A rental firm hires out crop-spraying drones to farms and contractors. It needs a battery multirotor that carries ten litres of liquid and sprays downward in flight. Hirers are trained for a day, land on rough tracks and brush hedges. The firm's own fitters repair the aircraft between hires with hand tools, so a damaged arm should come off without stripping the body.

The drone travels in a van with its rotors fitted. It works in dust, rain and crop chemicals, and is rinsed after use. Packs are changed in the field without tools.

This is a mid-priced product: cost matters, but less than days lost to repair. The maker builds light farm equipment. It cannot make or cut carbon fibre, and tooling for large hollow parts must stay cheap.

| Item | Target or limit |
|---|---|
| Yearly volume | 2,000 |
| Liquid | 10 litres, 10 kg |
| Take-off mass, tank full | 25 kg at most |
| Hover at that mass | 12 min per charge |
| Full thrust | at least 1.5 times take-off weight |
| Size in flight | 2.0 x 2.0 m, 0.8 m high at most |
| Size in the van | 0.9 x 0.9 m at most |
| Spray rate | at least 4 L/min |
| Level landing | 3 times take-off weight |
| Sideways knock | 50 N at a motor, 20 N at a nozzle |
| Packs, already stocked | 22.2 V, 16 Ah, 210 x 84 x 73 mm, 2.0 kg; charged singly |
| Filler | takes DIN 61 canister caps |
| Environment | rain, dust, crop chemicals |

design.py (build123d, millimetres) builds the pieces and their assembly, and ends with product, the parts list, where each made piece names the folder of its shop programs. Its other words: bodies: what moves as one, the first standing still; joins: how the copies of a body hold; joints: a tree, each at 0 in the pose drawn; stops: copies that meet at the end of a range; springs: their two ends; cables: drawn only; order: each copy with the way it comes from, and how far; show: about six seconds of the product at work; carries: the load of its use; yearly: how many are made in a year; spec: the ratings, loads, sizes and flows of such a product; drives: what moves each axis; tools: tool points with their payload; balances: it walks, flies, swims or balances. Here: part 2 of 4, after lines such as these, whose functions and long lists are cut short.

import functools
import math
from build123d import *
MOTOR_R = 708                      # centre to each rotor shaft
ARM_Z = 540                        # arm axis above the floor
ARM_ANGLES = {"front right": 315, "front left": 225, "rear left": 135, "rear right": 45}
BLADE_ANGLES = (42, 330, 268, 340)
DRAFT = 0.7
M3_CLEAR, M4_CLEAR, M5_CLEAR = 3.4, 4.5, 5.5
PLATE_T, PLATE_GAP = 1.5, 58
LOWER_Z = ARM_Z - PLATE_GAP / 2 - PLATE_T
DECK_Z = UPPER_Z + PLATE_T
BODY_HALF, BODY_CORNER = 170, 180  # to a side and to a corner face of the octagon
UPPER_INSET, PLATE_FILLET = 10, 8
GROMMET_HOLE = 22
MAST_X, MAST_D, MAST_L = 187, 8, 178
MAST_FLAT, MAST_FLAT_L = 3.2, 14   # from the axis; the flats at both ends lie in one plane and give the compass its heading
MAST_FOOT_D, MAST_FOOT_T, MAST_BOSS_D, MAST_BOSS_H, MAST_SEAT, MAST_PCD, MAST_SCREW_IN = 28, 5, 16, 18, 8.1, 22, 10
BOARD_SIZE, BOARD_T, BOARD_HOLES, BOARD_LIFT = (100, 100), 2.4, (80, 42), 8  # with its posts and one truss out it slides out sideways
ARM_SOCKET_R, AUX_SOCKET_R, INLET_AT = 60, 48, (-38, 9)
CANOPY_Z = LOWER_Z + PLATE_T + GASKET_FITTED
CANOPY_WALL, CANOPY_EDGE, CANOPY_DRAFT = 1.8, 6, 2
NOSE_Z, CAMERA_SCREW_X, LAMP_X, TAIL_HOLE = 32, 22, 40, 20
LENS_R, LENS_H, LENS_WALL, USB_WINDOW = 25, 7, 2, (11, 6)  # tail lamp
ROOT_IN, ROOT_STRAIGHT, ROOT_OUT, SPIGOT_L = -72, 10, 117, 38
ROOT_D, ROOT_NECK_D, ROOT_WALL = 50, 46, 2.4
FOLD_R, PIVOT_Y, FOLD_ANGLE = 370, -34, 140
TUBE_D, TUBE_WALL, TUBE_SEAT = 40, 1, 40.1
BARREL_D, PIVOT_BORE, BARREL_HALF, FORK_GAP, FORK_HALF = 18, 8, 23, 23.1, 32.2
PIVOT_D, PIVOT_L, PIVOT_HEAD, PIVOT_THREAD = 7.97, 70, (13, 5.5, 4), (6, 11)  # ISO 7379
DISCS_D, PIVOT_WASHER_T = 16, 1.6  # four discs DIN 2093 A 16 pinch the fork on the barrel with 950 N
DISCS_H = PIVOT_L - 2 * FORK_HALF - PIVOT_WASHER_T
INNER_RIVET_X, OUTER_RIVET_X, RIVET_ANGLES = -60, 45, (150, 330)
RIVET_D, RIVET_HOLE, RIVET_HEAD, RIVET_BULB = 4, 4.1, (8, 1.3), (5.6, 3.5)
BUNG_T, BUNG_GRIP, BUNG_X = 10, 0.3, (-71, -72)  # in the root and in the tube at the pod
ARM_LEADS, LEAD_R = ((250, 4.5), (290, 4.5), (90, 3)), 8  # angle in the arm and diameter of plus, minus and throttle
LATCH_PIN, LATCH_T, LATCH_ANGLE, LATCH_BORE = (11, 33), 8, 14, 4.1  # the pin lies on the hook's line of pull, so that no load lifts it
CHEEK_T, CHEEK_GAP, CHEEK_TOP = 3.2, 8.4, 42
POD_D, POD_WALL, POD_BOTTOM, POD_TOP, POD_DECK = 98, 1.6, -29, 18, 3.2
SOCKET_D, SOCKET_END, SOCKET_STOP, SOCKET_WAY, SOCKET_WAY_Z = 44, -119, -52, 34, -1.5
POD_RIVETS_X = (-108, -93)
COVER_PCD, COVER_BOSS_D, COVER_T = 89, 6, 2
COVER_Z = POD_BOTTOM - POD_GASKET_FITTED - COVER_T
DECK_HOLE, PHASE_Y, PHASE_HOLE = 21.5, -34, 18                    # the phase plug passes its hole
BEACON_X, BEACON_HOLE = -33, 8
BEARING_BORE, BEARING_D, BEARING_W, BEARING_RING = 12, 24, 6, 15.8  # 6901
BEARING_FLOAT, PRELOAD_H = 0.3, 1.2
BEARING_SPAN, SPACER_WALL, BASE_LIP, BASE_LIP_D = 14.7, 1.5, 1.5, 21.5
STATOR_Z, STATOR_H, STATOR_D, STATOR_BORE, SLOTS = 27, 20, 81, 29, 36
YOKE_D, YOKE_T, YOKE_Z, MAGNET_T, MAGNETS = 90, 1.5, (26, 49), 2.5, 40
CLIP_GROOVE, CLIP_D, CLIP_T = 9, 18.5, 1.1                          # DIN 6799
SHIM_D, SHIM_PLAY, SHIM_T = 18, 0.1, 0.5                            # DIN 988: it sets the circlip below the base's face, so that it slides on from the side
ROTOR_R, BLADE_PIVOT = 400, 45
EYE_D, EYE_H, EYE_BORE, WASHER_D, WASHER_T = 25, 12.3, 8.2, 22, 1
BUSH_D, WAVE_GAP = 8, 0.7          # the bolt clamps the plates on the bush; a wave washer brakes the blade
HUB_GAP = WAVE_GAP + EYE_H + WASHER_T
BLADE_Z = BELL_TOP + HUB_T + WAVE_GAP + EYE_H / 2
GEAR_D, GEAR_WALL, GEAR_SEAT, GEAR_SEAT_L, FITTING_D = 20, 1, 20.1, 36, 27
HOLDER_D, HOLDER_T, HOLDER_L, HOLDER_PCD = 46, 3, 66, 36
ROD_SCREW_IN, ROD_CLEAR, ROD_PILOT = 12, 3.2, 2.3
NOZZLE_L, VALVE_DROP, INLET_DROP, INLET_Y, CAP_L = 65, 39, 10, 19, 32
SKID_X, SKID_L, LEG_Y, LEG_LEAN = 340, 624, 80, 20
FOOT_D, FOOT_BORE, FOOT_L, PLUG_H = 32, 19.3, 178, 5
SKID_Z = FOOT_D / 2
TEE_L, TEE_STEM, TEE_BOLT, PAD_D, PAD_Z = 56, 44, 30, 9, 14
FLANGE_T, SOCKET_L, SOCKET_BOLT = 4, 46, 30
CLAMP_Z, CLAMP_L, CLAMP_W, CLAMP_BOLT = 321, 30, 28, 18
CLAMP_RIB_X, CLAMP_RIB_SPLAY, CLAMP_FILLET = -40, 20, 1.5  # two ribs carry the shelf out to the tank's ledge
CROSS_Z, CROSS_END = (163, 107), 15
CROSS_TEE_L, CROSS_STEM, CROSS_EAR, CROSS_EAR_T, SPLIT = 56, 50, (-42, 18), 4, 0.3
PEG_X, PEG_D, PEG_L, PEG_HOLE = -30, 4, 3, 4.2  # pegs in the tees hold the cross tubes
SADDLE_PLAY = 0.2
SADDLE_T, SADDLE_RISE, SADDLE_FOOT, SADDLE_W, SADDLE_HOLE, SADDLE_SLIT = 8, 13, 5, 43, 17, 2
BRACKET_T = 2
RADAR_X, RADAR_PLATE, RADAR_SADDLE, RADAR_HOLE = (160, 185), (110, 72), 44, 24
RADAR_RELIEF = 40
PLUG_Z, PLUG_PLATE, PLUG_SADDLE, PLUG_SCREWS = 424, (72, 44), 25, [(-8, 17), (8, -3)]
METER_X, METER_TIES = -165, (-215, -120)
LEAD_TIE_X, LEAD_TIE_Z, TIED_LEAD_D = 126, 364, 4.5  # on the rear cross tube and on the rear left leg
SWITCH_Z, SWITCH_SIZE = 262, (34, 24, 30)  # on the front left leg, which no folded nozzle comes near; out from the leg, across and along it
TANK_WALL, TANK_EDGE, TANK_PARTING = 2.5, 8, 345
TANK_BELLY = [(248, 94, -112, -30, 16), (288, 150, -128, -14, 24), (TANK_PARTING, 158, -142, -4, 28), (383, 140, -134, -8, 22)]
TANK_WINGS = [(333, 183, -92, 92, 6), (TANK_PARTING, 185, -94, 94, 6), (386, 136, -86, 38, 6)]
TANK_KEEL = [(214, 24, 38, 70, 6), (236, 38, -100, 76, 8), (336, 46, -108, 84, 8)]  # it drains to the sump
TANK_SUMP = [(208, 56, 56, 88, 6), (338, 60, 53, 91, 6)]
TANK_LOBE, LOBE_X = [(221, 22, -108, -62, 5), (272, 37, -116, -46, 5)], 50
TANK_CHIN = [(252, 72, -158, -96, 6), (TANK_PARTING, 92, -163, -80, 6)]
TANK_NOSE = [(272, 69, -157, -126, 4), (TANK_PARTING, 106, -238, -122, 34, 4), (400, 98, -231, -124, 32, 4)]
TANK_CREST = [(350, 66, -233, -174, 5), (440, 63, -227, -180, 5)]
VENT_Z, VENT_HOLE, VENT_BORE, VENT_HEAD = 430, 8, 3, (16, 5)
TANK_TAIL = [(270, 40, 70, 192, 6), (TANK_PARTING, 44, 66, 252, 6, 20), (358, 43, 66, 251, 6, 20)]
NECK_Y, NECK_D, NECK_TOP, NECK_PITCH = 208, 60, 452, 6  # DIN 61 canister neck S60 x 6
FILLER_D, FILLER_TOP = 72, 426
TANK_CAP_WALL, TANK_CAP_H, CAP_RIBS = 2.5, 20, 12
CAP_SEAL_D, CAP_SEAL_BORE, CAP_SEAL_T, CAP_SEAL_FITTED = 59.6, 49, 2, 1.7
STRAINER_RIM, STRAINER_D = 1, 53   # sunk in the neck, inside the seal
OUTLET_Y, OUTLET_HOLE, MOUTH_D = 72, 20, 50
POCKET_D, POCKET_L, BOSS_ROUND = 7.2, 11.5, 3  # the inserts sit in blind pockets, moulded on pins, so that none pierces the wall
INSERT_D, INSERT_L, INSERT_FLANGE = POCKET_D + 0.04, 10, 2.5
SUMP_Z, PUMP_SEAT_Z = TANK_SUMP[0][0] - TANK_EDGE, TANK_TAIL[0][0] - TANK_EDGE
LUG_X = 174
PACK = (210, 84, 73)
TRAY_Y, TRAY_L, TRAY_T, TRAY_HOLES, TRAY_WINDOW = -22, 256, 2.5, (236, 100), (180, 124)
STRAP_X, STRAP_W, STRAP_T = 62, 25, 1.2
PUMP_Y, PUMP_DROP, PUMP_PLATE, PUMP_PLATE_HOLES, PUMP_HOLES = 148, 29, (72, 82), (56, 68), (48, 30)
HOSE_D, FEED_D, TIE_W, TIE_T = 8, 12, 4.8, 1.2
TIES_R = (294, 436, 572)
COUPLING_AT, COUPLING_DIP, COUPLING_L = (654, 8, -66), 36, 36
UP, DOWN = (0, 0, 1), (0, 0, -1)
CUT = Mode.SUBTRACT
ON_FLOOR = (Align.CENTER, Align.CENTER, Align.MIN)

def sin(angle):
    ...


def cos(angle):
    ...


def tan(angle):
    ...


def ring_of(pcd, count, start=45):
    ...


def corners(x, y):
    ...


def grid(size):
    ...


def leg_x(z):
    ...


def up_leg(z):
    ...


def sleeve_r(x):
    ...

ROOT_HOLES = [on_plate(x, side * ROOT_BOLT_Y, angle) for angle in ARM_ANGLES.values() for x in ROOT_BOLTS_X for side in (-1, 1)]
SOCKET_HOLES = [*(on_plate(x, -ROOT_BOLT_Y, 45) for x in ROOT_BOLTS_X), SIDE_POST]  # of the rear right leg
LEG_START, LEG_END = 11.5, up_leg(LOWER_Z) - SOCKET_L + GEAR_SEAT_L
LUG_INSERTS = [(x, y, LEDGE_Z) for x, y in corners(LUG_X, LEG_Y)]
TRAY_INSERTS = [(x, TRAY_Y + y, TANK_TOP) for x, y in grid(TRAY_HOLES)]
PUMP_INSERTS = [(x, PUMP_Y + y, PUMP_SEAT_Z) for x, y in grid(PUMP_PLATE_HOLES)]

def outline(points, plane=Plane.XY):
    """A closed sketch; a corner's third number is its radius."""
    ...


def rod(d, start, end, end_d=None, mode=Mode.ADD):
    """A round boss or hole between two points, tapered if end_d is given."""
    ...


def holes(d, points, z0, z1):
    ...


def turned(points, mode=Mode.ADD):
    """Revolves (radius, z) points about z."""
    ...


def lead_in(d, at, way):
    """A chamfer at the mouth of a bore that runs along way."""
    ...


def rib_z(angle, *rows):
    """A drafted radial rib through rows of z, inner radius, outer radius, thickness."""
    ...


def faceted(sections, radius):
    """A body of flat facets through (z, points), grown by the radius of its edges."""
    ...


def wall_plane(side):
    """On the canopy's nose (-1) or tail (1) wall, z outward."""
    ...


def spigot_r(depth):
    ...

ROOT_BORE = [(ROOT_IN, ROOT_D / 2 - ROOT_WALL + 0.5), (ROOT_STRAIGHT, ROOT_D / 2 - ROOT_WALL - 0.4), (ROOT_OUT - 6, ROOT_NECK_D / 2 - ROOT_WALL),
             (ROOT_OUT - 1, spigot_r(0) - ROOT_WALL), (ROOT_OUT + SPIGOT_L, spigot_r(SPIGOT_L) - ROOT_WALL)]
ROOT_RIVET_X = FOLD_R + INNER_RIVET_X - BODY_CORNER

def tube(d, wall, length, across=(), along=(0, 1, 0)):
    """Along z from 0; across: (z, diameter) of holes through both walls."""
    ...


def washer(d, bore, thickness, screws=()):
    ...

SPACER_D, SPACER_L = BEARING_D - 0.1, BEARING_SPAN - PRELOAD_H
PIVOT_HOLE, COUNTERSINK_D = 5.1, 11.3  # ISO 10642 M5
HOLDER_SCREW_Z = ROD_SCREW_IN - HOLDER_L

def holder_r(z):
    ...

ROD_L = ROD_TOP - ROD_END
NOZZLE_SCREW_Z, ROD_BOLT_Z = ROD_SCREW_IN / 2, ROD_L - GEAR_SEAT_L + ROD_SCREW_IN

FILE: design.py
def make_drop_rod():
    with BuildPart() as drop:
        add(tube(GEAR_D, GEAR_WALL, ROD_L, [(ROD_BOLT_Z, ROD_CLEAR)]))
        rod(ROD_CLEAR, (0, 0, NOZZLE_SCREW_Z), (-GEAR_D, 0, NOZZLE_SCREW_Z), mode=CUT)
    return drop.part


# ---- Landing gear

LEG_HOLES = sorted((s - LEG_START, M4_CLEAR) for s in (up_leg(CLAMP_Z) + CLAMP_BOLT, up_leg(LOWER_Z) - SOCKET_BOLT))
LEG_FOOT_HOLE = TEE_BOLT - LEG_START


def leg_holes(cross_z):
    return [(up_leg(cross_z) - LEG_START, M4_CLEAR), *LEG_HOLES]


def leg(cross_z):
    with BuildPart() as body:
        add(tube(GEAR_D, GEAR_WALL, LEG_END - LEG_START, leg_holes(cross_z)))
        rod(M4_CLEAR, (-GEAR_D, 0, LEG_FOOT_HOLE), (GEAR_D, 0, LEG_FOOT_HOLE), mode=CUT)
    return body.part


def make_front_leg():
    return leg(CROSS_Z[0])


def make_rear_leg():
    return leg(CROSS_Z[1])


SKID_HOLES = [(SKID_L / 2 + y, M4_CLEAR) for y in (-LEG_Y, LEG_Y)]


def make_skid():
    return tube(GEAR_D, GEAR_WALL, SKID_L, SKID_HOLES)


def cross_length(z):
    return round(2 * (leg_x(z) - CROSS_END))


def cross_holes(z):
    return [(cross_length(z) / 2 + side * (leg_x(z) + PEG_X), PEG_HOLE) for side in (-1, 1)]


def make_front_cross_tube():
    return tube(GEAR_D, GEAR_WALL, cross_length(CROSS_Z[0]), cross_holes(CROSS_Z[0]), (1, 0, 0))


def make_rear_cross_tube():
    return tube(GEAR_D, GEAR_WALL, cross_length(CROSS_Z[1]), cross_holes(CROSS_Z[1]), (1, 0, 0))


def make_foot_sleeve():
    return tube(FOOT_D, (FOOT_D - FOOT_BORE) / 2, FOOT_L)


PLUG_STEM, PLUG_WALL, PLUG_GRIP = 12, 2, 0.3


def make_skid_plug():
    r = GEAR_D / 2 - GEAR_WALL
    with BuildPart() as plug:
        turned([(0, PLUG_H), (FOOT_D / 2 - 4, PLUG_H, 3), (FOOT_D / 2 - 1, 1), (FOOT_D / 2 - 1, 0), (r + PLUG_GRIP, 0), (r + PLUG_GRIP - 0.1, 3 - PLUG_STEM), (r - 0.5, -PLUG_STEM), (r - PLUG_WALL, -PLUG_STEM),
                (r - PLUG_WALL - 0.3, PLUG_H - 3), (0, PLUG_H - 3)])
    return plug.part


TEE_WAY = GEAR_D - 2 * GEAR_WALL  # the leg stands on the step


def make_skid_tee():
    """The skid runs along x and the leg along y."""
    with BuildPart() as tee:
        rod(FITTING_D - 1, (-TEE_L / 2, 0, 0), (TEE_L / 2, 0, 0))
        rod(FITTING_D - 1.4, (0, 0, 0), (0, TEE_STEM, 0))
        for y in (0, TEE_BOLT):
            for z in (-PAD_Z, PAD_Z):
                rod(PAD_D + 1, (0, y, 0), (0, y, z), PAD_D)
        rod(GEAR_SEAT, (-TEE_L / 2, 0, 0), (TEE_L / 2, 0, 0), mode=CUT)
        rod(GEAR_SEAT, (0, LEG_START, 0), (0, TEE_STEM, 0), mode=CUT)
        rod(TEE_WAY - 0.4, (0, 0, 0), (0, LEG_START, 0), TEE_WAY, CUT)
        for at, way in (((-TEE_L / 2, 0, 0), (1, 0, 0)), ((TEE_L / 2, 0, 0), (-1, 0, 0)), ((0, TEE_STEM, 0), (0, -1, 0))):
            lead_in(GEAR_SEAT, at, way)
        holes(M4_CLEAR, [(0, 0), (0, TEE_BOLT)], -PAD_Z, PAD_Z)
    return tee.part


CROSS_EARS = [(CROSS_EAR[0], side * CROSS_EAR[1]) for side in (-1, 1)]


@functools.cache
def make_cross_tee_left():
    """Half a clamp: the cross tube runs to -x, the leg leans across it."""
    along, r = Vector(-sin(LEG_LEAN), cos(LEG_LEAN), 0), FITTING_D / 2
    with BuildPart() as tee:
        rod(FITTING_D, along * -CROSS_TEE_L, along * CROSS_TEE_L)
        rod(FITTING_D - 1, (0, 0, 0), (-CROSS_STEM - 5, 0, 0))
        with BuildSketch():
            Rectangle(FITTING_D + 4, CROSS_TEE_L, rotation=LEG_LEAN)
            with Locations((-CROSS_STEM / 2, 0)):
                Rectangle(CROSS_STEM, FITTING_D + 4)
        extrude(amount=r + 1, taper=2, mode=Mode.INTERSECT)
        with BuildSketch():
            with Locations((CROSS_EAR[0], 0)):
                SlotCenterToCenter(2 * CROSS_EAR[1], PAD_D + 1, rotation=90)
        extrude(amount=SPLIT + CROSS_EAR_T, taper=2)
        rod(PAD_D + 1, (0, 0, 0), (0, 0, PAD_Z), PAD_D)
        rod(GEAR_D, along * -CROSS_TEE_L, along * CROSS_TEE_L, mode=CUT)
        rod(GEAR_D + 0.02, (-3, 0, 0), (-CROSS_STEM - 5, 0, 0), mode=CUT)
        rod(PEG_D, (PEG_X, 0, GEAR_D / 2 + 1), (PEG_X, 0, GEAR_D / 2 - PEG_L), PEG_D - 0.3)
        split(bisect_by=Plane.XY.offset(SPLIT))
        holes(M4_CLEAR, [(0, 0)], 0, PAD_Z)
        holes(M3_CLEAR, CROSS_EARS, 0, PAD_Z)
    return tee.part


def make_cross_tee_right():
    with BuildPart() as tee:
        add(make_cross_tee_left())
        mirror(about=Plane.XZ, mode=Mode.REPLACE)
    return tee.part


LEVEL = Plane.XY.rotated((0, LEG_LEAN, 0))  # the horizontal, seen from a leg that stands along z


def collar_r(depth):
    return FITTING_D / 2 - (abs(depth) + 5) * tan(DRAFT) + 0.2


def level_flange(points, up):
    """A level flange on a leaning collar; its rim runs along the leg so that it leaves the mould."""
    extrude(outline(points, LEVEL), FLANGE_T / cos(LEG_LEAN), dir=(0, 0, up))


SOCKET_FLANGE_HOLES = [(x - leg_x(LOWER_Z), y - LEG_Y) for x, y in SOCKET_HOLES]


@functools.cache
def make_leg_socket_left(drilled=True):
    stop, r = GEAR_SEAT_L - SOCKET_L, FITTING_D / 2
    with BuildPart() as socket:
        rod(FITTING_D + 0.4, (0, 0, 6), (0, 0, -SOCKET_L), 2 * collar_r(SOCKET_L))
        split(bisect_by=LEVEL, keep=Keep.BOTTOM)
        level_flange([(r + 3, r + 3, 14), (-28, r + 3, 6), (-64, -20, 7), (-50, -35, 7), (-3, -35, 7), (r + 3, -10, 8)], -1)
        for angle, length in ((188, 34), (225, 32)):
            rib_z(angle, (-2, r - 2, length - 8, 3), (-26, r - 2, r - 1, 2.4))
            top = -length * cos(angle) * tan(LEG_LEAN) - 2
            loft([outline([(r - 2, -1.5), (length - 8, -1.5), (length - 8, 1.5), (r - 2, 1.5)], Plane.XY.rotated((0, 0, angle)).offset(-2)),
                  outline([(r - 2, -1.7), (length + 4, -1.7), (length + 4, 1.7), (r - 2, 1.7)], Plane.XY.rotated((0, 0, angle)).offset(top + 2))], ruled=True)
        split(bisect_by=LEVEL, keep=Keep.BOTTOM)
        rod(GEAR_SEAT, (0, 0, -SOCKET_L), (0, 0, stop), mode=CUT)
        rod(GEAR_SEAT + 1, (0, 0, -SOCKET_L), (0, 0, 0.5 - SOCKET_L), GEAR_SEAT, CUT)
        rod(GEAR_D - 2, (0, 0, stop), (0, 0, 8), GEAR_D + 2, CUT)
        if drilled:
            rod(M4_CLEAR, (0, -FITTING_D, -SOCKET_BOLT), (0, FITTING_D, -SOCKET_BOLT), mode=CUT)
            for x, y in SOCKET_FLANGE_HOLES:
                rod(M4_CLEAR, LEVEL.from_local_coords((x, y, 0)), LEVEL.from_local_coords((x, y, -FLANGE_T)), mode=CUT)
    return socket.part


def make_leg_socket_right(drilled=True):
    with BuildPart() as socket:
        add(make_leg_socket_left(drilled))
        mirror(about=Plane.XZ, mode=Mode.REPLACE)
    return socket.part


CLAMP_HOLE_X = LUG_X - leg_x(CLAMP_Z)


def make_tank_clamp(drilled=True):
    r, half = FITTING_D / 2, CLAMP_W / 2 + 1.5
    toe = LEVEL.from_local_coords((CLAMP_RIB_X, 0, FLANGE_T - 0.5))
    reach = -toe.X / cos(CLAMP_RIB_SPLAY)
    with BuildPart() as clamp:
        rod(FITTING_D + 0.4, (0, 0, -6), (0, 0, CLAMP_L), 2 * collar_r(CLAMP_L))
        for side in (-1, 1):
            rib_z(180 + side * CLAMP_RIB_SPLAY, (2, r - 2, reach, 3.4), (toe.Z, r - 2, reach, 3), (CLAMP_L - 1, r - 2, r - 1, 2.7))
        split(bisect_by=LEVEL)
        level_flange([(r + 3, half, 14), (-30, half + 4), (CLAMP_HOLE_X - 6, 11, 6), (CLAMP_HOLE_X - 6, -11, 6), (-30, -half - 4), (r + 3, -half, 14)], 1)
        shelf = clamp.faces().filter_by(LEVEL).sort_by(Axis(LEVEL.origin, LEVEL.z_dir))[-1]
        fillet(shelf.inner_wires()[0].edges(), CLAMP_FILLET)
        rod(GEAR_SEAT, (0, 0, -8), (0, 0, CLAMP_L), mode=CUT)
        lead_in(GEAR_SEAT, (0, 0, CLAMP_L), DOWN)
        if drilled:
            rod(M4_CLEAR, (0, -FITTING_D, CLAMP_BOLT), (0, FITTING_D, CLAMP_BOLT), mode=CUT)
            rod(M5_CLEAR, LEVEL.from_local_coords((CLAMP_HOLE_X, 0, 0)), LEVEL.from_local_coords((CLAMP_HOLE_X, 0, FLANGE_T)), mode=CUT)
    return clamp.part


SADDLE_TOP = SADDLE_RISE + SADDLE_SLIT / 2 + SADDLE_FOOT


def make_saddle(drilled=True):
    """A C-clamp that stands on its bracket at y = 0; the longer of its two screws draws the slit shut."""
    half = SADDLE_W / 2
    with BuildPart() as saddle:
        with BuildSketch():
            with Locations((0, SADDLE_RISE)):
                Circle(SADDLE_RISE - 0.2)
            add(outline([(-half, 0, 1), (half, 0, 1), (half, SADDLE_TOP, 1), (0, SADDLE_TOP), (0, SADDLE_FOOT), (-half, SADDLE_FOOT, 1)]))
            with Locations((0, SADDLE_RISE)):
                Circle((GEAR_D + SADDLE_PLAY) / 2, mode=CUT)
                Rectangle(half, SADDLE_SLIT, align=(Align.MIN, Align.CENTER), mode=CUT)
        extrude(amount=SADDLE_T)
        if drilled:
            for x in (-SADDLE_HOLE, SADDLE_HOLE):
                rod(3, (x, 0, SADDLE_T / 2), (x, SADDLE_TOP, SADDLE_T / 2), mode=CUT)
            rod(M3_CLEAR, (SADDLE_HOLE, 0, SADDLE_T / 2), (SADDLE_HOLE, SADDLE_RISE, SADDLE_T / 2), mode=CUT)
    return saddle.part


def bracket(size, *patterns):
    with BuildPart() as plate:
        with BuildSketch():
            RectangleRounded(*size, 3)
        extrude(amount=BRACKET_T)
        for d, points in patterns:
            holes(d, points, 0, BRACKET_T)
    return plate.part


def make_radar_bracket():
    return bracket(RADAR_PLATE, (M3_CLEAR, corners(RADAR_SADDLE, SADDLE_HOLE) + corners(RADAR_HOLE, RADAR_HOLE)), (RADAR_RELIEF, [(0, 0)]))


def make_plug_bracket():
    return bracket(PLUG_PLATE, (M3_CLEAR, corners(PLUG_SADDLE, SADDLE_HOLE) + PLUG_SCREWS))


def make_pump_plate():
    return bracket(PUMP_PLATE, (M5_CLEAR, grid(PUMP_PLATE_HOLES)), (M4_CLEAR, grid(PUMP_HOLES)), (20, [(0, 0)]))


# ---- Tank

def tank_row(z, x, front, back, *cut):
    a, b = cut[0], cut[-1]
    return z, [(x, back - b), (x - b, back), (b - x, back), (-x, back - b), (-x, front + a), (a - x, front), (x - a, front), (x, front + a)]


def tank_lump(rows, across=0):
    return faceted([(z, [(x + across, y) for x, y in points]) for z, points in (tank_row(*row) for row in rows)], TANK_EDGE)


@functools.cache
def tank_skin():
    with BuildPart() as skin:
        filler = [(0, TANK_PARTING + 5), (FILLER_D / 2 + 2, TANK_PARTING + 5), (FILLER_D / 2, FILLER_TOP, 6), (0, FILLER_TOP)]
        revolve(outline(filler, Plane.XZ.offset(-NECK_Y)), Axis((0, NECK_Y, 0), UP))
        add([tank_lump(rows) for rows in (TANK_WINGS, TANK_BELLY, TANK_KEEL, TANK_CHIN, TANK_NOSE, TANK_CREST, TANK_TAIL)])
        add([tank_lump(TANK_LOBE, -LOBE_X), tank_lump(TANK_LOBE, LOBE_X), tank_lump(TANK_SUMP)])
    return skin.part


TANK_INSERTS = [*((at, DOWN) for at in TRAY_INSERTS), *((at, UP) for at in PUMP_INSERTS + LUG_INSERTS)]
CREST_FOOT, CREST_TOP = (Vector(0, back, z) for z, _, _, back, _ in TANK_CREST)
VENT_WAY = Vector(1, 0, 0).cross(CREST_TOP - CREST_FOOT).normalized()
VENT_AT = CREST_FOOT + (CREST_TOP - CREST_FOOT) * ((VENT_Z - CREST_FOOT.Z) / (CREST_TOP.Z - CREST_FOOT.Z)) - VENT_WAY * TANK_EDGE
TANK_HOLES = [(OUTLET_HOLE, (0, OUTLET_Y, SUMP_Z), UP), (MOUTH_D, (0, NECK_Y, FILLER_TOP), DOWN), (VENT_HOLE, VENT_AT, VENT_WAY)]


def insert_pockets():
    return [Solid.make_cylinder(POCKET_D / 2, POCKET_L, Plane(at, z_dir=way)) for at, way in TANK_INSERTS]


def tank_room():
    """What the wall encloses; it closes over each pocket as a boss."""
    r = POCKET_D / 2 + TANK_WALL
    with BuildPart() as boss:
        turned([(0, 1), (r + TANK_WALL, 1), (r, TANK_WALL + 1), (r, POCKET_L + TANK_WALL, BOSS_ROUND), (0, POCKET_L + TANK_WALL)])
    return offset(tank_skin(), -TANK_WALL) - [Plane(at, z_dir=way).location * boss.part for at, way in TANK_INSERTS]


def make_tank():
    room = tank_room()
    with BuildPart() as tank:
        add(tank_skin())
        add([room, *insert_pockets(), *(Solid.make_cylinder(d / 2, TANK_WALL + 1, Plane(at, z_dir=way)) for d, at, way in TANK_HOLES)], mode=CUT)
    return tank.part


def make_cap_seal():
    return washer(CAP_SEAL_D, CAP_SEAL_BORE, CAP_SEAL_T)


TRAY_W = 2 * PACK[1] + 1


def make_battery_tray():
    with BuildPart() as tray:
        with BuildSketch():
            RectangleRounded(TRAY_L, TRAY_W, PLATE_FILLET)
            RectangleRounded(*TRAY_WINDOW, PLATE_FILLET, mode=CUT)
        extrude(amount=TRAY_T)
        holes(M5_CLEAR, grid(TRAY_HOLES), 0, TRAY_T)
    return tray.part


# ---- Standard parts

HEADS = {"ISO4762": {3: (5.5, 3, 2.5), 4: (7, 4, 3), 5: (8.5, 5, 4)},  # diameter, height, key
         "ISO7380": {3: (5.7, 1.65, 2), 4: (7.6, 2.2, 2.5), 5: (9.5, 2.75, 3)},
         "ISO10642": {5: (11.2, 3.1, 3)}, "TAPPING": {2.9: (5.5, 2.4, 2)}}
NUTS = {3: (5.5, 2.4, 4), 4: (7, 3.2, 5), 5: (8, 4.7, 6.2), 6: (10, 5.2, 7)}  # across flats, hexagon, overall


@functools.cache
def make_screw(size):
    standard, thread = size.split()
    d, length = (float(v) for v in thread.lstrip("M").split("x"))
    head, high, key = HEADS[standard][d]
    top = {"ISO4762": [(d / 2, 0), (head / 2, 0), (head / 2, high), (0, high)],
           "ISO10642": [(d / 2, -high), (head / 2, 0), (0, 0)]}.get(standard, [(d / 2, 0), (head / 2, 0), (head / 2, 0.2 * high), (0.4 * head, 0.65 * high), (0.25 * head + 0.2, high), (0, high)])
    with BuildPart() as screw:
        turned([(0, -length), (0.38 * d, -length), (d / 2, 0.12 * d - length), *top])
        key_socket(key, top[-1][1], 0.55 * high)
    return screw.part


def key_socket(key, z, depth):
    with BuildSketch(Plane.XY.offset(z)) as socket:
        RegularPolygon(key / 2, 6, major_radius=False)
    extrude(socket.sketch, -depth, mode=CUT)


SET_SCREW_L = 5


def make_set_screw():
    with BuildPart() as screw:
        turned([(0, -SET_SCREW_L), (1.15, -SET_SCREW_L), (1.5, 0.35 - SET_SCREW_L), (1.5, 0), (0, 0)])
        key_socket(1.5, 0, 2)
    return screw.part


def make_pivot_bolt():
    (head, high, key), (thread, tip), r = PIVOT_HEAD, PIVOT_THREAD, PIVOT_D / 2
    end = -PIVOT_L - tip
    with BuildPart() as screw:
        turned([(0, end), (thread / 2 - 0.7, end), (thread / 2, end + 0.7), (thread / 2, -PIVOT_L), (r - 0.2, -PIVOT_L), (r, 0.2 - PIVOT_L), (r, 0), (head / 2, 0), (head / 2, high, 0.6), (0, high)])
        key_socket(key, high, 3.3)
    return screw.part


def make_pivot_washer():
    return washer(DISCS_D, PIVOT_BORE + 0.4, PIVOT_WASHER_T)


def make_pivot_spring():  # drawn as the room that it fills
    return washer(DISCS_D, PIVOT_BORE + 0.2, DISCS_H)


def make_spring_washer():
    return washer(BARREL_D, PIVOT_THREAD[0] + 0.4, PIVOT_WASHER_T)


# Name: distances from the centre, radius under the head, radius of the wall inside
RIVETS = {"Root rivet": ([FOLD_R + INNER_RIVET_X], sleeve_r(INNER_RIVET_X + RIVET_HEAD[0] / 2), spigot_r(ROOT_RIVET_X - ROOT_OUT + RIVET_BULB[0] / 2) - ROOT_WALL),
          "Hinge rivet": ([FOLD_R + OUTER_RIVET_X], sleeve_r(OUTER_RIVET_X - RIVET_HEAD[0] / 2), TUBE_D / 2 - TUBE_WALL),
          "Pod rivet": ([MOTOR_R + x for x in POD_RIVETS_X], SOCKET_D / 2, TUBE_D / 2 - TUBE_WALL)}


def make_rivet(name):
    """A closed-end blind rivet, as set."""
    _, outside, inside = RIVETS[name]
    r, (head, high), (bulb, tail) = RIVET_D / 2, RIVET_HEAD, RIVET_BULB
    grip = outside - math.sqrt(inside ** 2 - bulb ** 2 / 4)
    with BuildPart() as rivet:
        turned([(0, -grip - tail), (r, -grip - tail), (bulb / 2, -grip - 1), (bulb / 2, -grip), (r, -grip), (r, 0), (head / 2, 0), (head / 2, 0.3), (r, high), (1.1, high), (1.1, -1), (0, -1)])
    return rivet.part


@functools.cache
def make_nut(size):
    d = int(size.split("M")[1][0])
    flats, hexagon, high = NUTS[d] if size.startswith("ISO10511") else (10, 3.2, 3.2)
    with BuildPart() as nut:
        with BuildSketch():
            RegularPolygon(flats / 2, 6, major_radius=False)
        extrude(amount=hexagon)
        if high > hexagon:
            rod(0.94 * flats, (0, 0, hexagon), (0, 0, high), 0.8 * flats)
        holes(d, [(0, 0)], 0, high)
    return nut.part


def make_bearing_inner():
    return washer(BEARING_RING, BEARING_BORE, BEARING_W)


def make_bearing_outer():  # with its balls and seals
    land = BEARING_D / 2 - 1.7
    with BuildPart() as ring:
        turned([(BEARING_D / 2, 0), (BEARING_D / 2, BEARING_W), (land, BEARING_W), (land, BEARING_W - 0.3), (BEARING_RING / 2 + 0.05, BEARING_W - 0.3),
                (BEARING_RING / 2 + 0.05, 0.3), (land, 0.3), (land, 0)])
    return ring.part


def make_preload_spring():  # drawn as the room that it fills
    return washer(SPACER_D - 0.2, BEARING_D - 2 * SPACER_WALL - 0.2, PRELOAD_H)


def e_clip(d, groove, thickness):
    with BuildPart() as clip:
        add(washer(d, groove, thickness))
        extrude(outline([(0, -0.42 * groove), (d, -0.55 * groove), (d, 0.55 * groove), (0, 0.42 * groove)]), thickness, dir=UP, mode=CUT)
    return clip.part


def make_shaft_shim():
    return washer(SHIM_D, BEARING_BORE + SHIM_PLAY, SHIM_T)


def make_circlip():
    return e_clip(CLIP_D, CLIP_GROOVE, CLIP_T)


PIN_D, PIN_L, PIN_GRIP, PIN_CLIP = 4, 18, 15, (7, 3.2, 0.6)  # DIN 6799: outside, groove, thickness


def make_latch_pin():
    r, groove, end = PIN_D / 2, PIN_CLIP[1] / 2, -PIN_GRIP - PIN_CLIP[2] - 0.05
    with BuildPart() as pin:
        turned([(0, -PIN_L), (r - 0.5, -PIN_L), (r, 0.5 - PIN_L), (r, end), (groove, end), (groove, -PIN_GRIP), (r, -PIN_GRIP), (r, 0), (3.5, 0), (3.5, 1.2, 0.6), (0, 1.2)])
    return pin.part


def make_latch_clip():
    return e_clip(*PIN_CLIP)


def make_friction_washer():
    return washer(WASHER_D, BUSH_D + 0.4, WASHER_T)


def make_wave_washer():  # drawn as the room that it fills
    return washer(16, BUSH_D + 0.4, WAVE_GAP)


def make_blade_bush():
    return washer(BUSH_D, PIVOT_HOLE, HUB_GAP)


def bung(bore):
    """A foam plug, drawn as it is squeezed; the arm's leads are laid in through knife cuts from its rim."""
    with BuildPart() as plug:
        Cylinder(bore / 2 + BUNG_GRIP, BUNG_T, align=ON_FLOOR)
        for angle, d in ARM_LEADS:
            holes(d, [(LEAD_R * cos(angle), LEAD_R * sin(angle))], 0, BUNG_T)
    return plug.part


def make_root_bung():
    return bung(2 * ROOT_BORE[0][1])


def make_tube_bung():
    return bung(TUBE_D - 2 * TUBE_WALL)


def make_board_spacer():
    return washer(6, 3.2, BOARD_LIFT)


def grommet(hole, wall, bore, lip):  # its leads are sealed in with silicone
    r = hole / 2
    with BuildPart() as ring:
        turned([(bore / 2, -2), (r + lip, -2, 1), (r + lip, 0), (r, 0), (r, wall), (r + lip, wall), (r + lip, wall + 2, 1), (bore / 2, wall + 2)])
    return ring.part


def make_grommet():
    return grommet(GROMMET_HOLE, PLATE_T, 16, 1.5)


def make_phase_grommet():
    return grommet(PHASE_HOLE, POD_DECK, 10, 1)


def insert(collar):
    """Pressed in hot, so that the wall flows round its knurl and keeps no strain; the knurl is left out."""
    r, end = INSERT_D / 2, -collar - INSERT_L
    top = [(r, -collar), (5, -collar), (5, 0)] if collar else [(r, 0)]
    with BuildPart() as nut:
        turned([(2.5, end), (r - 0.4, end), (r, end + 1), *top, (2.5, 0)])
    return nut.part


def make_tank_insert():  # its collar stands tray and pump off the wall
    return insert(INSERT_FLANGE)


def make_lug_insert():  # flush, so that the tank's ledge lies on the clamp
    return insert(0)


def tie(d, other, apart):
    """A cable tie round a tube on the x axis and what hangs under it."""
    with BuildPart() as band:
        for grow, mode in ((TIE_T, Mode.ADD), (0, CUT)):
            big, small = d / 2 + grow, other / 2 + grow
            slope = math.degrees(math.asin((big - small) / apart))
            a, b = (big * cos(slope), -big * sin(slope)), (small * cos(slope), -apart - small * sin(slope))
            with BuildSketch(Plane.YZ):
                with BuildLine():
                    ThreePointArc(a, (0, big), (-a[0], a[1]))
                    Line((-a[0], a[1]), (-b[0], b[1]))
                    ThreePointArc((-b[0], b[1]), (0, -apart - small), b)
                    Line(b, a)
                make_face()
            extrude(amount=TIE_W / 2, both=True, mode=mode)
        with Locations(Rot(40, 0, 0) * Pos(0, 0, d / 2 + 0.3)):
            Box(TIE_W + 2, 6, 4.5, align=ON_FLOOR)
    return band.part


ROOT_TIE_D = ROOT_NECK_D + (ROOT_D - ROOT_NECK_D) * (ROOT_OUT + BODY_CORNER - TIES_R[0] + TIE_W / 2) / (ROOT_OUT - ROOT_STRAIGHT)
METER_D, METER_L = 26, 112


def make_root_tie():
    return tie(ROOT_TIE_D, HOSE_D + 0.4, (ROOT_TIE_D + HOSE_D) / 2 + 0.3)


def make_tube_tie():
    return tie(TUBE_D, HOSE_D + 0.4, (TUBE_D + HOSE_D) / 2 + 0.3)


def make_lead_tie():
    return tie(GEAR_D, TIED_LEAD_D, (GEAR_D + TIED_LEAD_D) / 2)


def make_meter_tie():
    return tie(GEAR_D, METER_D, (GEAR_D + METER_D) / 2)


# ---- Bought units

def case(length, width, height, radius=3):
    """A housing with rounded edges, standing on z = 0."""
    with BuildSketch() as plan:
        RectangleRounded(length, width, radius)
    with BuildPart() as body:
        extrude(plan.sketch, height)
        fillet(body.edges().group_by(Axis.Z)[-1], radius / 2)
    return body.part


def tapped(d, points, z, depth):
    return [{"male": False, "d": d, "pitch": {3: 0.5, 4: 0.7, 5: 0.8, 8: 1.25}[d], "from": [x, y, z], "to": [x, y, z + depth]} for x, y in points]


SLOT_R, END_TURNS = (29.5, 39.5), 3
TOOTH_W, SLOT_MOUTH = 2.8, 2       # parallel teeth of 0.2 mm electrical steel, with open slots between their shoes
SPOKES, SPOKE_T, STATOR_RINGS = 6, 2.4, (16.5, 27)


def slot_pattern():
    with BuildSketch() as sketch:
        Circle(SLOT_R[1])
        Circle(SLOT_R[0], mode=CUT)
        with PolarLocations(sum(SLOT_R) / 2, SLOTS, 180 / SLOTS):
            Rectangle(SLOT_R[1] - SLOT_R[0] + 1, TOOTH_W, mode=CUT)
    return sketch.sketch


def make_stator():
    with BuildPart() as stator:
        add(washer(STATOR_D, STATOR_BORE, STATOR_H))
        with BuildSketch():  # windows between the spokes of its aluminium hub
            Circle(STATOR_RINGS[1])
            Circle(STATOR_RINGS[0], mode=CUT)
            with PolarLocations(sum(STATOR_RINGS) / 2, SPOKES):
                Rectangle(STATOR_RINGS[0], SPOKE_T, mode=CUT)
        extrude(amount=STATOR_H, mode=CUT)
        extrude(slot_pattern(), STATOR_H, mode=CUT)
        with PolarLocations(STATOR_D / 2, SLOTS):
            Box(STATOR_D - sum(SLOT_R), SLOT_MOUTH, STATOR_H, align=ON_FLOOR, mode=CUT)
    return stator.part


def make_winding():
    with BuildPart() as winding:
        extrude(slot_pattern(), STATOR_H)
        for z, way in ((0, -1), (STATOR_H, 1)):
            turned([(SLOT_R[0] - 0.5, z), (SLOT_R[1] + 0.5, z), (SLOT_R[1], z + way * END_TURNS, 2), (SLOT_R[0], z + way * END_TURNS, 2)])
    return winding.part


def make_magnet_ring():
    with BuildPart() as ring:
        add(washer(YOKE_D, YOKE_D - 2 * YOKE_T, YOKE_Z[1] - YOKE_Z[0]))
        with BuildSketch(Plane.XY.offset(STATOR_Z - YOKE_Z[0])):
            with PolarLocations(YOKE_D / 2 - YOKE_T - MAGNET_T / 2 + 0.1, MAGNETS):
                Rectangle(MAGNET_T + 0.2, 5.4)
        extrude(amount=STATOR_H)
    return ring.part


# Plugs: length, width and height. A port is the place of a socket's mouth, which opens toward its x.
XT30, XT60, XT90, QS12, MT60, SIGNAL = (11, 10, 5), (16, 16, 8), (30, 22, 11), (76, 30, 17), (18, 14, 14), (9, 9, 5)
PLUG_BITE = 0.02


def keyed(size, start, end, shrink=0.0):
    """A length of a plug's section, with two corners cut for its key on the side of the minus pole."""
    half, low, high = size[1] / 2 - shrink, shrink, size[2] - shrink
    cut = (high - low) / 3
    extrude(outline([(half, low), (half, high), (cut - half, high), (-half, high - cut), (-half, low + cut), (cut - half, low)], Plane.YZ.offset(start)), end - start, dir=(1, 0, 0))


def nose(size):
    return max(7, size[0] // 5)


def mouths(size, ports):
    with BuildPart(mode=Mode.PRIVATE) as mouth:
        keyed(size, -nose(size), 0, 1)
    add([port * mouth.part for port in ports], mode=CUT)


def make_socket(size):
    with BuildPart() as socket:
        keyed(size, -size[0], 0)
        mouths(size, [Location()])
    return socket.part


def make_plug(size):
    with BuildPart() as plug:
        keyed(size, 0, size[0] / 2)
        keyed(size, -nose(size), 0, 1 - PLUG_BITE)
    return plug.part


ESC = (54, 48, 15)
SUPPLY_PORT, PHASE_PORT = Pos(-2, 2, ESC[2]), Pos(-2, -15, ESC[2]) * Rot(0, 0, 180)

THROTTLE_PORT = SUPPLY_PORT * Pos(0, 0, XT60[2])


def make_motor_controller():
    with BuildPart() as esc:
        add(case(*ESC))
        for x in (-24, -9):  # its capacitors
            rod(11, (x, 17, ESC[2] + 4), (x + 14, 17, ESC[2] + 4))
        add([port * make_socket(size) for port, size in ((SUPPLY_PORT, XT60), (PHASE_PORT, MT60), (THROTTLE_PORT, SIGNAL))])
        holes(3, ring_of(HOLDER_PCD, 4), 0, 8)
    return esc.part


BARB = 0.4


def make_beacon():
    r = BEACON_HOLE / 2
    with BuildPart() as lamp:
        turned([(0, -7), (7, -7, 5), (7, 0), (r, 0), (r, COVER_T), (r + BARB, COVER_T), (r - BARB, COVER_T + 2), (0, COVER_T + 2)])
    return lamp.part


def fluted(d, start, end, count):
    """A knob with finger ribs."""
    plane, length = Plane(start, z_dir=Vector(end) - Vector(start)), (Vector(end) - Vector(start)).length
    rod(d - 4, start, end)
    for x, y in ring_of(d - 4.5, count):
        rod(4.5, plane.from_local_coords((x, y, 1)), plane.from_local_coords((x, y, length - 1)))


def make_nozzle_body():
    with BuildPart() as nozzle:
        rod(GEAR_D - 2 * GEAR_WALL - 0.1, (0, 0, ROD_SCREW_IN), (0, 0, 0))
        rod(GEAR_D + 1, (0, 0, 0), (0, 0, -NOZZLE_L - 12))
        rod(28, (-6, 0, -VALVE_DROP), (12, 0, -VALVE_DROP))  # anti-drip valve
        fluted(40, (12, 0, -VALVE_DROP), (32, 0, -VALVE_DROP), 10)
        rod(19, (32, 0, -VALVE_DROP), (49, 0, -VALVE_DROP), 17)
        rod(11, (0, 0, -INLET_DROP), (0, INLET_Y, -INLET_DROP))
        rod(13, (0, INLET_Y, -INLET_DROP - 7), (0, INLET_Y, 2))
        rod(HOSE_D, (0, INLET_Y, 2), (0, INLET_Y, -6), mode=CUT)
        rod(5, (0, INLET_Y, -6), (0, INLET_Y, -INLET_DROP - 3), mode=CUT)
        rod(4, (0, INLET_Y, -INLET_DROP), (0, 0, -INLET_DROP), mode=CUT)
        rod(6, (0, 0, 4 - INLET_DROP), (0, 0, -NOZZLE_L - 12), mode=CUT)
        rod(ROD_PILOT, (0, 0, ROD_SCREW_IN / 2), (-GEAR_D, 0, ROD_SCREW_IN / 2), mode=CUT)
    return nozzle.part


def make_nozzle_cap():
    with BuildPart() as cap:
        turned([(GEAR_D / 2 + 0.5, 0), (14.5, 0, 2), (15, -17, 2), (11, -23), (8, -24), (6.5, -CAP_L, 3), (1, -CAP_L), (3, -22), (3, -12), (GEAR_D / 2 + 0.5, -12)])
        for side in (-1, 1):
            extrude(outline([(side * 12, -4), (side * 18.5, -6, 2), (side * 18.5, -23, 2), (side * 9, -23)], Plane.YZ), 3, both=True)
        with Locations((0, 0, -CAP_L)):
            Box(1.5, 14, 4, mode=CUT)
    return cap.part


FITTING_BODY, COLLET_L, TEE_ARM = 15, 5, 18


def push_in(*mouths):
    """A push-in hose fitting with a socket toward each mouth."""
    with BuildPart() as fitting:
        for mouth in map(Vector, mouths):
            rod(FITTING_BODY - 3.2, mouth.normalized() * -4, mouth)
            rod(FITTING_BODY, mouth - mouth.normalized() * 10, mouth)
        for mouth in map(Vector, mouths):
            rod(HOSE_D + 0.2, (0, 0, 0), mouth, mode=CUT)
    return fitting.part


def make_hose_coupling():
    return push_in((-COUPLING_L / 2, 0, 0), (COUPLING_L / 2, 0, 0))


def make_hose_tee():
    return push_in((-TEE_ARM, 0, 0), (TEE_ARM, 0, 0), (0, 0, -TEE_ARM))


def make_collet():
    return washer(FITTING_BODY - 1, HOSE_D + 0.2, COLLET_L)


UNION_L = 8


def union(start, end, hose=FEED_D):
    """A hose tail whose cap nut grips the hose's end."""
    seat = Vector(end) - (Vector(end) - Vector(start)).normalized() * UNION_L
    rod(hose - 1, start, seat)
    rod(hose + 4, seat - (Vector(end) - seat) / 4, end)
    rod(hose, seat, end, mode=CUT)
    rod(hose - 4, start, seat, mode=CUT)


METER_TAIL, METER_INLET = 12, -41


def make_flow_meter():
    with BuildPart() as meter:
        rod(METER_D, (-METER_L / 2, 0, 0), (METER_L / 2, 0, 0))
        with Locations((0, 0, -2)):
            Box(METER_L - 44, METER_D + 6, METER_D - 1)
        union((METER_INLET, 0, 0), (METER_INLET, METER_D / 2 + METER_TAIL, 0))
        union((METER_INLET - 4, 0, 0), (METER_L / 2 + METER_TAIL, 0, 0), HOSE_D)
        rod(FEED_D - 4, (METER_INLET - 4, 0, 0), (METER_L / 2 - 4, 0, 0), mode=CUT)
    return meter.part


OUTLET_DROP, OUTLET_TAIL = 36, 26


def make_outlet_nut():
    with BuildPart() as nut:
        fluted(46, (0, 0, 0), (0, 0, -14), 8)
        rod(OUTLET_HOLE, (0, 0, 0), (0, 0, TANK_WALL))
        rod(22, (0, 0, -14), (0, 0, -24))
        holes(12, [(0, 0)], -24, TANK_WALL)
    return nut.part


def make_outlet_elbow():
    with BuildPart() as elbow:
        rod(21, (0, 0, -24), (0, 0, -OUTLET_DROP - 12))
        rod(16, (0, 0, -OUTLET_DROP), (0, 14, -OUTLET_DROP))
        union((0, 0, -OUTLET_DROP), (0, OUTLET_TAIL, -OUTLET_DROP))
        holes(12, [(0, 0)], -OUTLET_DROP - 5, -24)
    return elbow.part


PUMP_D, PUMP_X, PUMP_PORTS, PUMP_TAIL = 46, (-98, -56, 32, 52), ((-68, -10), (-86, 10)), 12


def make_pump_body():
    with BuildPart() as pump:
        rod(PUMP_D, (PUMP_X[1], 0, 0), (PUMP_X[2], 0, 0))
        with Locations((0, 0, 12)):
            Box(PUMP_HOLES[0] + 12, PUMP_HOLES[1] + 12, PUMP_DROP - 12, align=ON_FLOOR)
        rod(8.1, (PUMP_X[1], 0, 0), (PUMP_X[2], 0, 0), mode=CUT)
        rod(30, (PUMP_X[1], 0, 0), (PUMP_X[1] + 14, 0, 0), mode=CUT)  # crank chamber
        holes(4, grid(PUMP_HOLES), PUMP_DROP - 9, PUMP_DROP)
    return pump.part


def make_pump_head():
    with BuildPart() as head:
        extrude(outline([(*p, 9) for p in grid((PUMP_D + 4, PUMP_D + 4))], Plane.YZ.offset(PUMP_X[0])), PUMP_X[1] - PUMP_X[0], dir=(1, 0, 0))
        rod(40, (PUMP_X[0] + 10, 0, 0), (PUMP_X[1] - 4, 0, 0), mode=CUT)
        for x, y in PUMP_PORTS:
            union((x, y, -16), (x, y, -PUMP_D / 2 - 2 - PUMP_TAIL))
    return head.part


def make_pump_rotor():
    with BuildPart() as rotor:
        rod(8, (PUMP_X[1] + 3, 0, 0), (PUMP_X[3], 0, 0))
        rod(22, (PUMP_X[1] + 3, 0, 1.5), (PUMP_X[1] + 13.9, 0, 1.5))  # eccentric
        rod(PUMP_D - 4, (PUMP_X[2] + 0.1, 0, 0), (PUMP_X[3], 0, 0))
    return rotor.part


def make_filler_neck():
    r, top = NECK_D / 2, NECK_TOP - FILLER_TOP
    with BuildPart() as neck:
        turned([(MOUTH_D / 2, 0), (r + 2, 0), (r + 2, 3), (r, 3), (r, top), (STRAINER_D / 2 + 0.3, top), (STRAINER_D / 2 + 0.3, top - STRAINER_RIM), (MOUTH_D / 2, top - STRAINER_RIM)])
    return neck.part


def make_tank_cap():
    r, w = NECK_D / 2, TANK_CAP_WALL
    with BuildPart() as cap:
        turned([(0, 0), (r, 0), (r, -TANK_CAP_H), (r + w + 0.3, -TANK_CAP_H), (r + w - 0.2, w, 2), (0, w)])
        for x, y in ring_of(NECK_D + 2 * w + 2, CAP_RIBS):
            rod(4.2, (x, y, -TANK_CAP_H), (x, y, 0), 3.4)
    return cap.part


def make_strainer():
    r = MOUTH_D / 2 - 0.5
    with BuildPart() as basket:
        turned([(0, -50), (r - 6, -50), (r, 0), (STRAINER_D / 2, 0), (STRAINER_D / 2, STRAINER_RIM), (r - 1, STRAINER_RIM), (r - 7, -49), (0, -49)])
        holes(6, ring_of(24, 8), -50, -49)
    return basket.part


def make_vent_valve():
    head, high = VENT_HEAD
    with BuildPart() as vent:
        turned([(VENT_BORE / 2, -TANK_WALL), (VENT_HOLE / 2, -TANK_WALL), (VENT_HOLE / 2, 0), (head / 2, 0), (head / 2, high, 2), (VENT_BORE / 2, high)])
    return vent.part


def make_battery_pack():
    with BuildPart() as pack:
        add(case(*PACK, 5))
        with Locations((-PACK[0] / 2, 0, PACK[2] - 12)):  # its balance socket
            Box(14, 18, 6, mode=CUT)
    return pack.part


FUSE = (22, 20, 20)


def make_main_fuse():  # with its nut and cap
    with BuildPart() as fuse:
        add(case(*FUSE))
        holes(FUSE_STUD[0], [(0, 0)], 0, FUSE_STUD[1] + 2)
    return fuse.part


def make_battery_strap():
    size = (TRAY_W, PACK[2] + TRAY_T)
    with BuildPart() as strap:
        for grow, mode in ((STRAP_T, Mode.ADD), (0, CUT)):
            with BuildSketch(Plane.YZ):
                RectangleRounded(size[0] + 2 * grow, size[1] + 2 * grow, grow + 0.1)
            extrude(amount=STRAP_W / 2, both=True, mode=mode)
        with Locations((0, 20, size[1] / 2 + STRAP_T)):  # buckle
            Box(STRAP_W + 6, 14, 3, align=ON_FLOOR)
    return strap.part


RADAR = (68, 66, 22)


def make_radar():
    with BuildPart() as radar:
        add(case(*RADAR, 6))
        holes(3, corners(RADAR_HOLE, RADAR_HOLE), 0, 7)
    return radar.part


CAMERA = (126, 40, 34)
LAMP_D, CAMERA_EYE_D, GLASS_T = 18, 16, 2


def make_camera():
    with BuildPart() as camera:
        with BuildSketch():
            SlotOverall(*CAMERA[:2])
            RectangleRounded(62, CAMERA[1] + 8, 16)
        extrude(amount=CAMERA[2])
        chamfer(camera.edges().group_by(Axis.Z)[-1], 1.5)
        rod(12, (0, -CAMERA[1] / 2, CAMERA[2] / 2), (0, -CAMERA[1] / 2 - 11, CAMERA[2] / 2), 9)  # its breather
        holes(LAMP_D, [(-LAMP_X, 0), (LAMP_X, 0)], CAMERA[2] - GLASS_T - 1, CAMERA[2])
        holes(CAMERA_EYE_D, [(0, 0)], CAMERA[2] - GLASS_T - 1, CAMERA[2])
        holes(3, [(-CAMERA_SCREW_X, 0), (CAMERA_SCREW_X, 0)], 0, 8)
    return camera.part


def glass(d):
    with BuildPart() as disc:
        turned([(0, 0), (d / 2, 0), (d / 2, GLASS_T + 1, 2), (0, GLASS_T + 1)])
    return disc.part


def make_camera_lamp():
    return glass(LAMP_D)


def make_camera_eye():
    return glass(CAMERA_EYE_D)


STATUS_STEM = 7


def make_status_lamp():  # with its USB socket
    r = TAIL_HOLE / 2
    with BuildPart() as lamp:
        turned([(0, -STATUS_STEM), (r - BARB, -STATUS_STEM), (r + BARB, -CANOPY_WALL), (r, -CANOPY_WALL), (r, 0), (13, 0), (13, 2), (0, 2)])
        with Locations((0, 0, 2)):
            Box(USB_WINDOW[0] - 2, USB_WINDOW[1] - 2.6, LENS_H - 2.5, align=ON_FLOOR)
    return lamp.part


WHIP_L = 85


def make_radio_antenna():
    with BuildPart() as whip:
        turned([(0, -WHIP_L), (4.5, -WHIP_L, 3), (5.5, -22), (6, -20), (6, 0), (3, 0), (3, 9), (0, 9)])
    return whip.part


GNSS_D, GNSS_H, GNSS_FOOT, GNSS_BOSS_D = 64, 15, 2, 14


def make_satellite_receiver():
    with BuildPart() as puck:
        turned([(0, GNSS_FOOT), (GNSS_D / 2, GNSS_FOOT, 4), (GNSS_D / 2 - 1, GNSS_FOOT + GNSS_H, 8), (0, GNSS_FOOT + GNSS_H)])
    return puck.part


def make_receiver_foot():
    r = GNSS_BOSS_D / 2
    with BuildPart() as foot:
        turned([(0, 0), (MAST_SEAT / 2, 0), (MAST_SEAT / 2, -MAST_FLAT_L), (r, -MAST_FLAT_L), (r, -1), (2 * r, 0), (2 * r, GNSS_FOOT), (0, GNSS_FOOT)])
        lead_in(MAST_SEAT, (0, 0, -MAST_FLAT_L), UP)
        rod(3, (0, 0, -MAST_SCREW_IN), (2 * r, 0, -MAST_SCREW_IN), mode=CUT)
    return foot.part


# Name: size, place on the upper plate
MODULES = {"Flight controller": ((46, 72, 17), (0, 0)), "Power module": ((40, 54, 20), (-100, 0)),
           "CAN hub": ((40, 58, 14), (100, 0)), "Radio receiver": ((64, 42, 16), (0, -102))}
FC_X, FC_Y = (v / 2 for v in MODULES["Flight controller"][0][:2])
PORT_Z = 6
THROTTLE_PORTS = [Pos(x, y, PORT_Z) * Rot(0, 0, 0 if x > 0 else 180) for x, y in ((FC_X, -18), (-FC_X, -18), (-FC_X, 18), (FC_X, 18))]
LAMP_PORT, CAMERA_PORT = Pos(-10, FC_Y, PORT_Z) * Rot(0, 0, 90), Pos(MODULES["Radio receiver"][0][0] / 2, 0, PORT_Z)
MODULE_PORTS = {"Flight controller": [*THROTTLE_PORTS, LAMP_PORT], "Radio receiver": [CAMERA_PORT]}


def make_module(name):
    length, width, height = MODULES[name][0]
    with BuildPart() as module:
        add(case(length, width, height))
        for side in (-1, 1):  # rows of sockets
            with Locations((side * length / 2, 0, height / 2)):
                Box(3, width - 16, 5, mode=CUT)
        if name in MODULE_PORTS:
            mouths(SIGNAL, MODULE_PORTS[name])
    return module.part


def make_pump_plug():
    with BuildPart() as plug:
        keyed(XT90, -XT90[0] / 2, XT90[0] / 2)
        keyed(XT90, -1, 1, -1)
    return plug.part


MAIN_BOX, FUSE_STUD, FUSE_Z = (42, 52, 34), (8, 14), 12
MAIN_PORTS = [Plane((x, -MAIN_BOX[1] / 2, MAIN_BOX[2] / 2), x_dir=(0, -1, 0), z_dir=(1, 0, 0)).location for x in (-QS12[2] - 1, 1)]
FUSE_SEAT = Plane((0, MAIN_BOX[1] / 2, FUSE_Z), x_dir=(1, 0, 0), z_dir=(0, 1, 0)).location


def make_main_socket():
    """One socket for each pack; the fuse on its back joins the two in series."""
    with BuildPart() as socket:
        add(case(*MAIN_BOX))
        mouths(QS12, MAIN_PORTS)
        rod(FUSE_STUD[0], (0, MAIN_BOX[1] / 2, FUSE_Z), (0, MAIN_BOX[1] / 2 + FUSE_STUD[1], FUSE_Z))
        holes(3, PLUG_SCREWS, 0, 7)
    return socket.part


def make_motor_switch():
    """Clamped on a leg that stands along z, with its knob outward on x."""
    reach, wide, high = SWITCH_SIZE
    with BuildPart() as switch:
        rod(FITTING_D + 2, (0, 0, -high / 2), (0, 0, high / 2))
        with Locations((reach / 2, 0, 0)):
            Box(reach, wide, high)
        fluted(22, (reach, 0, 0), (reach + 12, 0, 0), 6)
        rod(GEAR_D + SADDLE_PLAY, (0, 0, -high / 2), (0, 0, high / 2), mode=CUT)
    return switch.part


# ---- Where every copy lies

def facing(at, way):
    return Plane(at, z_dir=way).location


def each(frames, *places):
    return [frame * place for frame in frames for place in places]


def spots(points, z, way=UP):
    return [facing((x, y, z), way) for x, y in points]


def world(frame, point):
    return list((frame * Pos(*point)).position)


def heading(frame, way):
    return list(Vector(world(frame, way)) - frame.position)


ORIGIN = Location()
ARMS = [Pos(0, 0, ARM_Z) * Rot(0, 0, angle) for angle in ARM_ANGLES.values()]
ROOTS, FOLDS, PODS = (each(ARMS, Pos(r, 0, 0)) for r in (BODY_CORNER, FOLD_R, MOTOR_R))
PROPS = [Pos(pod.position) * Rot(0, 0, angle) for pod, angle in zip(PODS, BLADE_ANGLES)]
BLADE_SEATS = [Rot(0, 0, angle) * Pos(BLADE_PIVOT, 0, BLADE_Z) for angle in (0, 180)]
SIDES = [ORIGIN, Rot(0, 0, 180)]  # right, left
SKIDS = each(SIDES, Pos(SKID_X, 0, SKID_Z) * Rot(0, -LEG_LEAN, 0))
LEGS = each(SKIDS, Pos(0, LEG_Y, 0), Pos(0, -LEG_Y, 0))  # rear right, front right, front left, rear left
LEG_CROSS_Z = (CROSS_Z[1], CROSS_Z[0], CROSS_Z[0], CROSS_Z[1])
CROSSINGS = [leg_frame * Pos(0, 0, up_leg(z)) * Rot(0, LEG_LEAN, 0) for leg_frame, z in zip(LEGS, LEG_CROSS_Z)]
LEG_TOPS, LEG_CLAMPS = each(LEGS, Pos(0, 0, up_leg(LOWER_Z))), each(LEGS, Pos(0, 0, up_leg(CLAMP_Z)))
ALONG_X = Plane((0, 0, 0), x_dir=(0, 1, 0), z_dir=(1, 0, 0)).location
NOSE, TAIL = (Pos(0, 0, CANOPY_Z) * wall_plane(side).location for side in (-1, 1))
RADARS = [Pos(RADAR_X[0], -LEG_Y - SADDLE_RISE, CROSS_Z[0]) * Rot(90, 0, 0), Pos(RADAR_X[1], LEG_Y, CROSS_Z[1] - SADDLE_RISE) * Rot(180, 0, 0)]
MAIN = LEGS[3] * Plane((SADDLE_RISE, 0, up_leg(PLUG_Z)), x_dir=(0, 0, 1), z_dir=(1, 0, 0)).location
SADDLE_SEATS = [frame * Pos(side * x, 0, 0) for frame, x in ((RADARS[0], RADAR_SADDLE), (RADARS[1], RADAR_SADDLE), (MAIN, PLUG_SADDLE)) for side in (-1, 1)]
BOARD_Z = LOWER_Z + PLATE_T + BOARD_LIFT
ARM_SOCKETS = [Rot(0, 0, angle) * Pos(ARM_SOCKET_R, 0, BOARD_Z + BOARD_T) for angle in ARM_ANGLES.values()]
AUX_SOCKETS = [Rot(0, 0, angle) * Pos(AUX_SOCKET_R, 0, BOARD_Z + BOARD_T) for angle in (90, 270)]  # pump, power module
PUMP_PLATE_Z = PUMP_SEAT_Z - INSERT_FLANGE - BRACKET_T
PUMP = Pos(0, PUMP_Y, PUMP_PLATE_Z - PUMP_DROP)
OUTLET = Pos(0, OUTLET_Y, SUMP_Z) * Rot(0, 0, 60)
CAP = Pos(0, NECK_Y, NECK_TOP + CAP_SEAL_FITTED)
METER = Pos(METER_X, -LEG_Y, CROSS_Z[0] - (GEAR_D + METER_D) / 2)
COUPLINGS = [*each(ARMS, Pos(*COUPLING_AT) * Rot(0, COUPLING_DIP, 0)), Pos(205, -20, 288) * Rot(0, 0, -90) * Rot(0, -50, 0)]
TEES = [METER * Pos(107, 0, 0) * Rot(90, 0, 0), Pos(194, -40, 490) * Rot(0, 0, 90), ARMS[1] * Pos(184, 6, -47)]  # after the meter, right, left
PUMP_PLUG = Pos(-194, 0, 262) * Rot(0, 0, -15) * Rot(0, 62, 0) * Rot(90, 0, 0) * Pos(0, 0, -XT90[2] / 2)
MAST_BASE = Pos(MAST_X, 0, LOWER_Z + PLATE_T)
MAST_TOP = MAST_BASE * Pos(0, 0, MAST_L)
DECK = {name: Pos(*at, DECK_Z) for name, (_, at) in MODULES.items()}
LEAD_TIES = [Pos(LEAD_TIE_X, LEG_Y, CROSS_Z[1]) * Rot(180, 0, 0), LEGS[3] * Plane((0, 0, up_leg(LEAD_TIE_Z)), x_dir=UP, z_dir=(0, -1, 0)).location]
MAIN_BOX_AT = MAIN * Pos(0, 0, BRACKET_T)
SWITCH_AT = LEGS[2] * Pos(0, 0, up_leg(SWITCH_Z))
FLANGED = [p for p in ROOT_HOLES if any(math.dist((abs(p[0]), abs(p[1])), q) < 1 for q in SOCKET_HOLES)]


def through(frames, at, way, half):
    """Places of a bolt's head and of its nut, on both sides of a fitting."""
    at, way = Vector(at), Vector(way)
    return each(frames, facing(at + way * half, way)), each(frames, facing(at - way * half, -way))


ACROSS = (0, 1, 0)
PIVOTS = each(FOLDS, Pos(0, PIVOT_Y, 0))
SHOULDER_Z = FORK_HALF - PIVOT_L
LATCH_PINS = each(FOLDS, facing((LATCH_PIN[0], CHEEK_GAP / 2 + CHEEK_T, LATCH_PIN[1]), ACROSS))
ROD_BOLTS = through(PODS, (0, 0, COVER_Z + HOLDER_SCREW_Z), ACROSS, holder_r(HOLDER_SCREW_Z + 2.5))
SKID_BOLTS = through(each(LEGS, ORIGIN, Pos(0, 0, TEE_BOLT)), (0, 0, 0), (1, 0, 0), PAD_Z)
OUTWARD = [(0, side, 0) for side in (1, -1, 1, -1)]
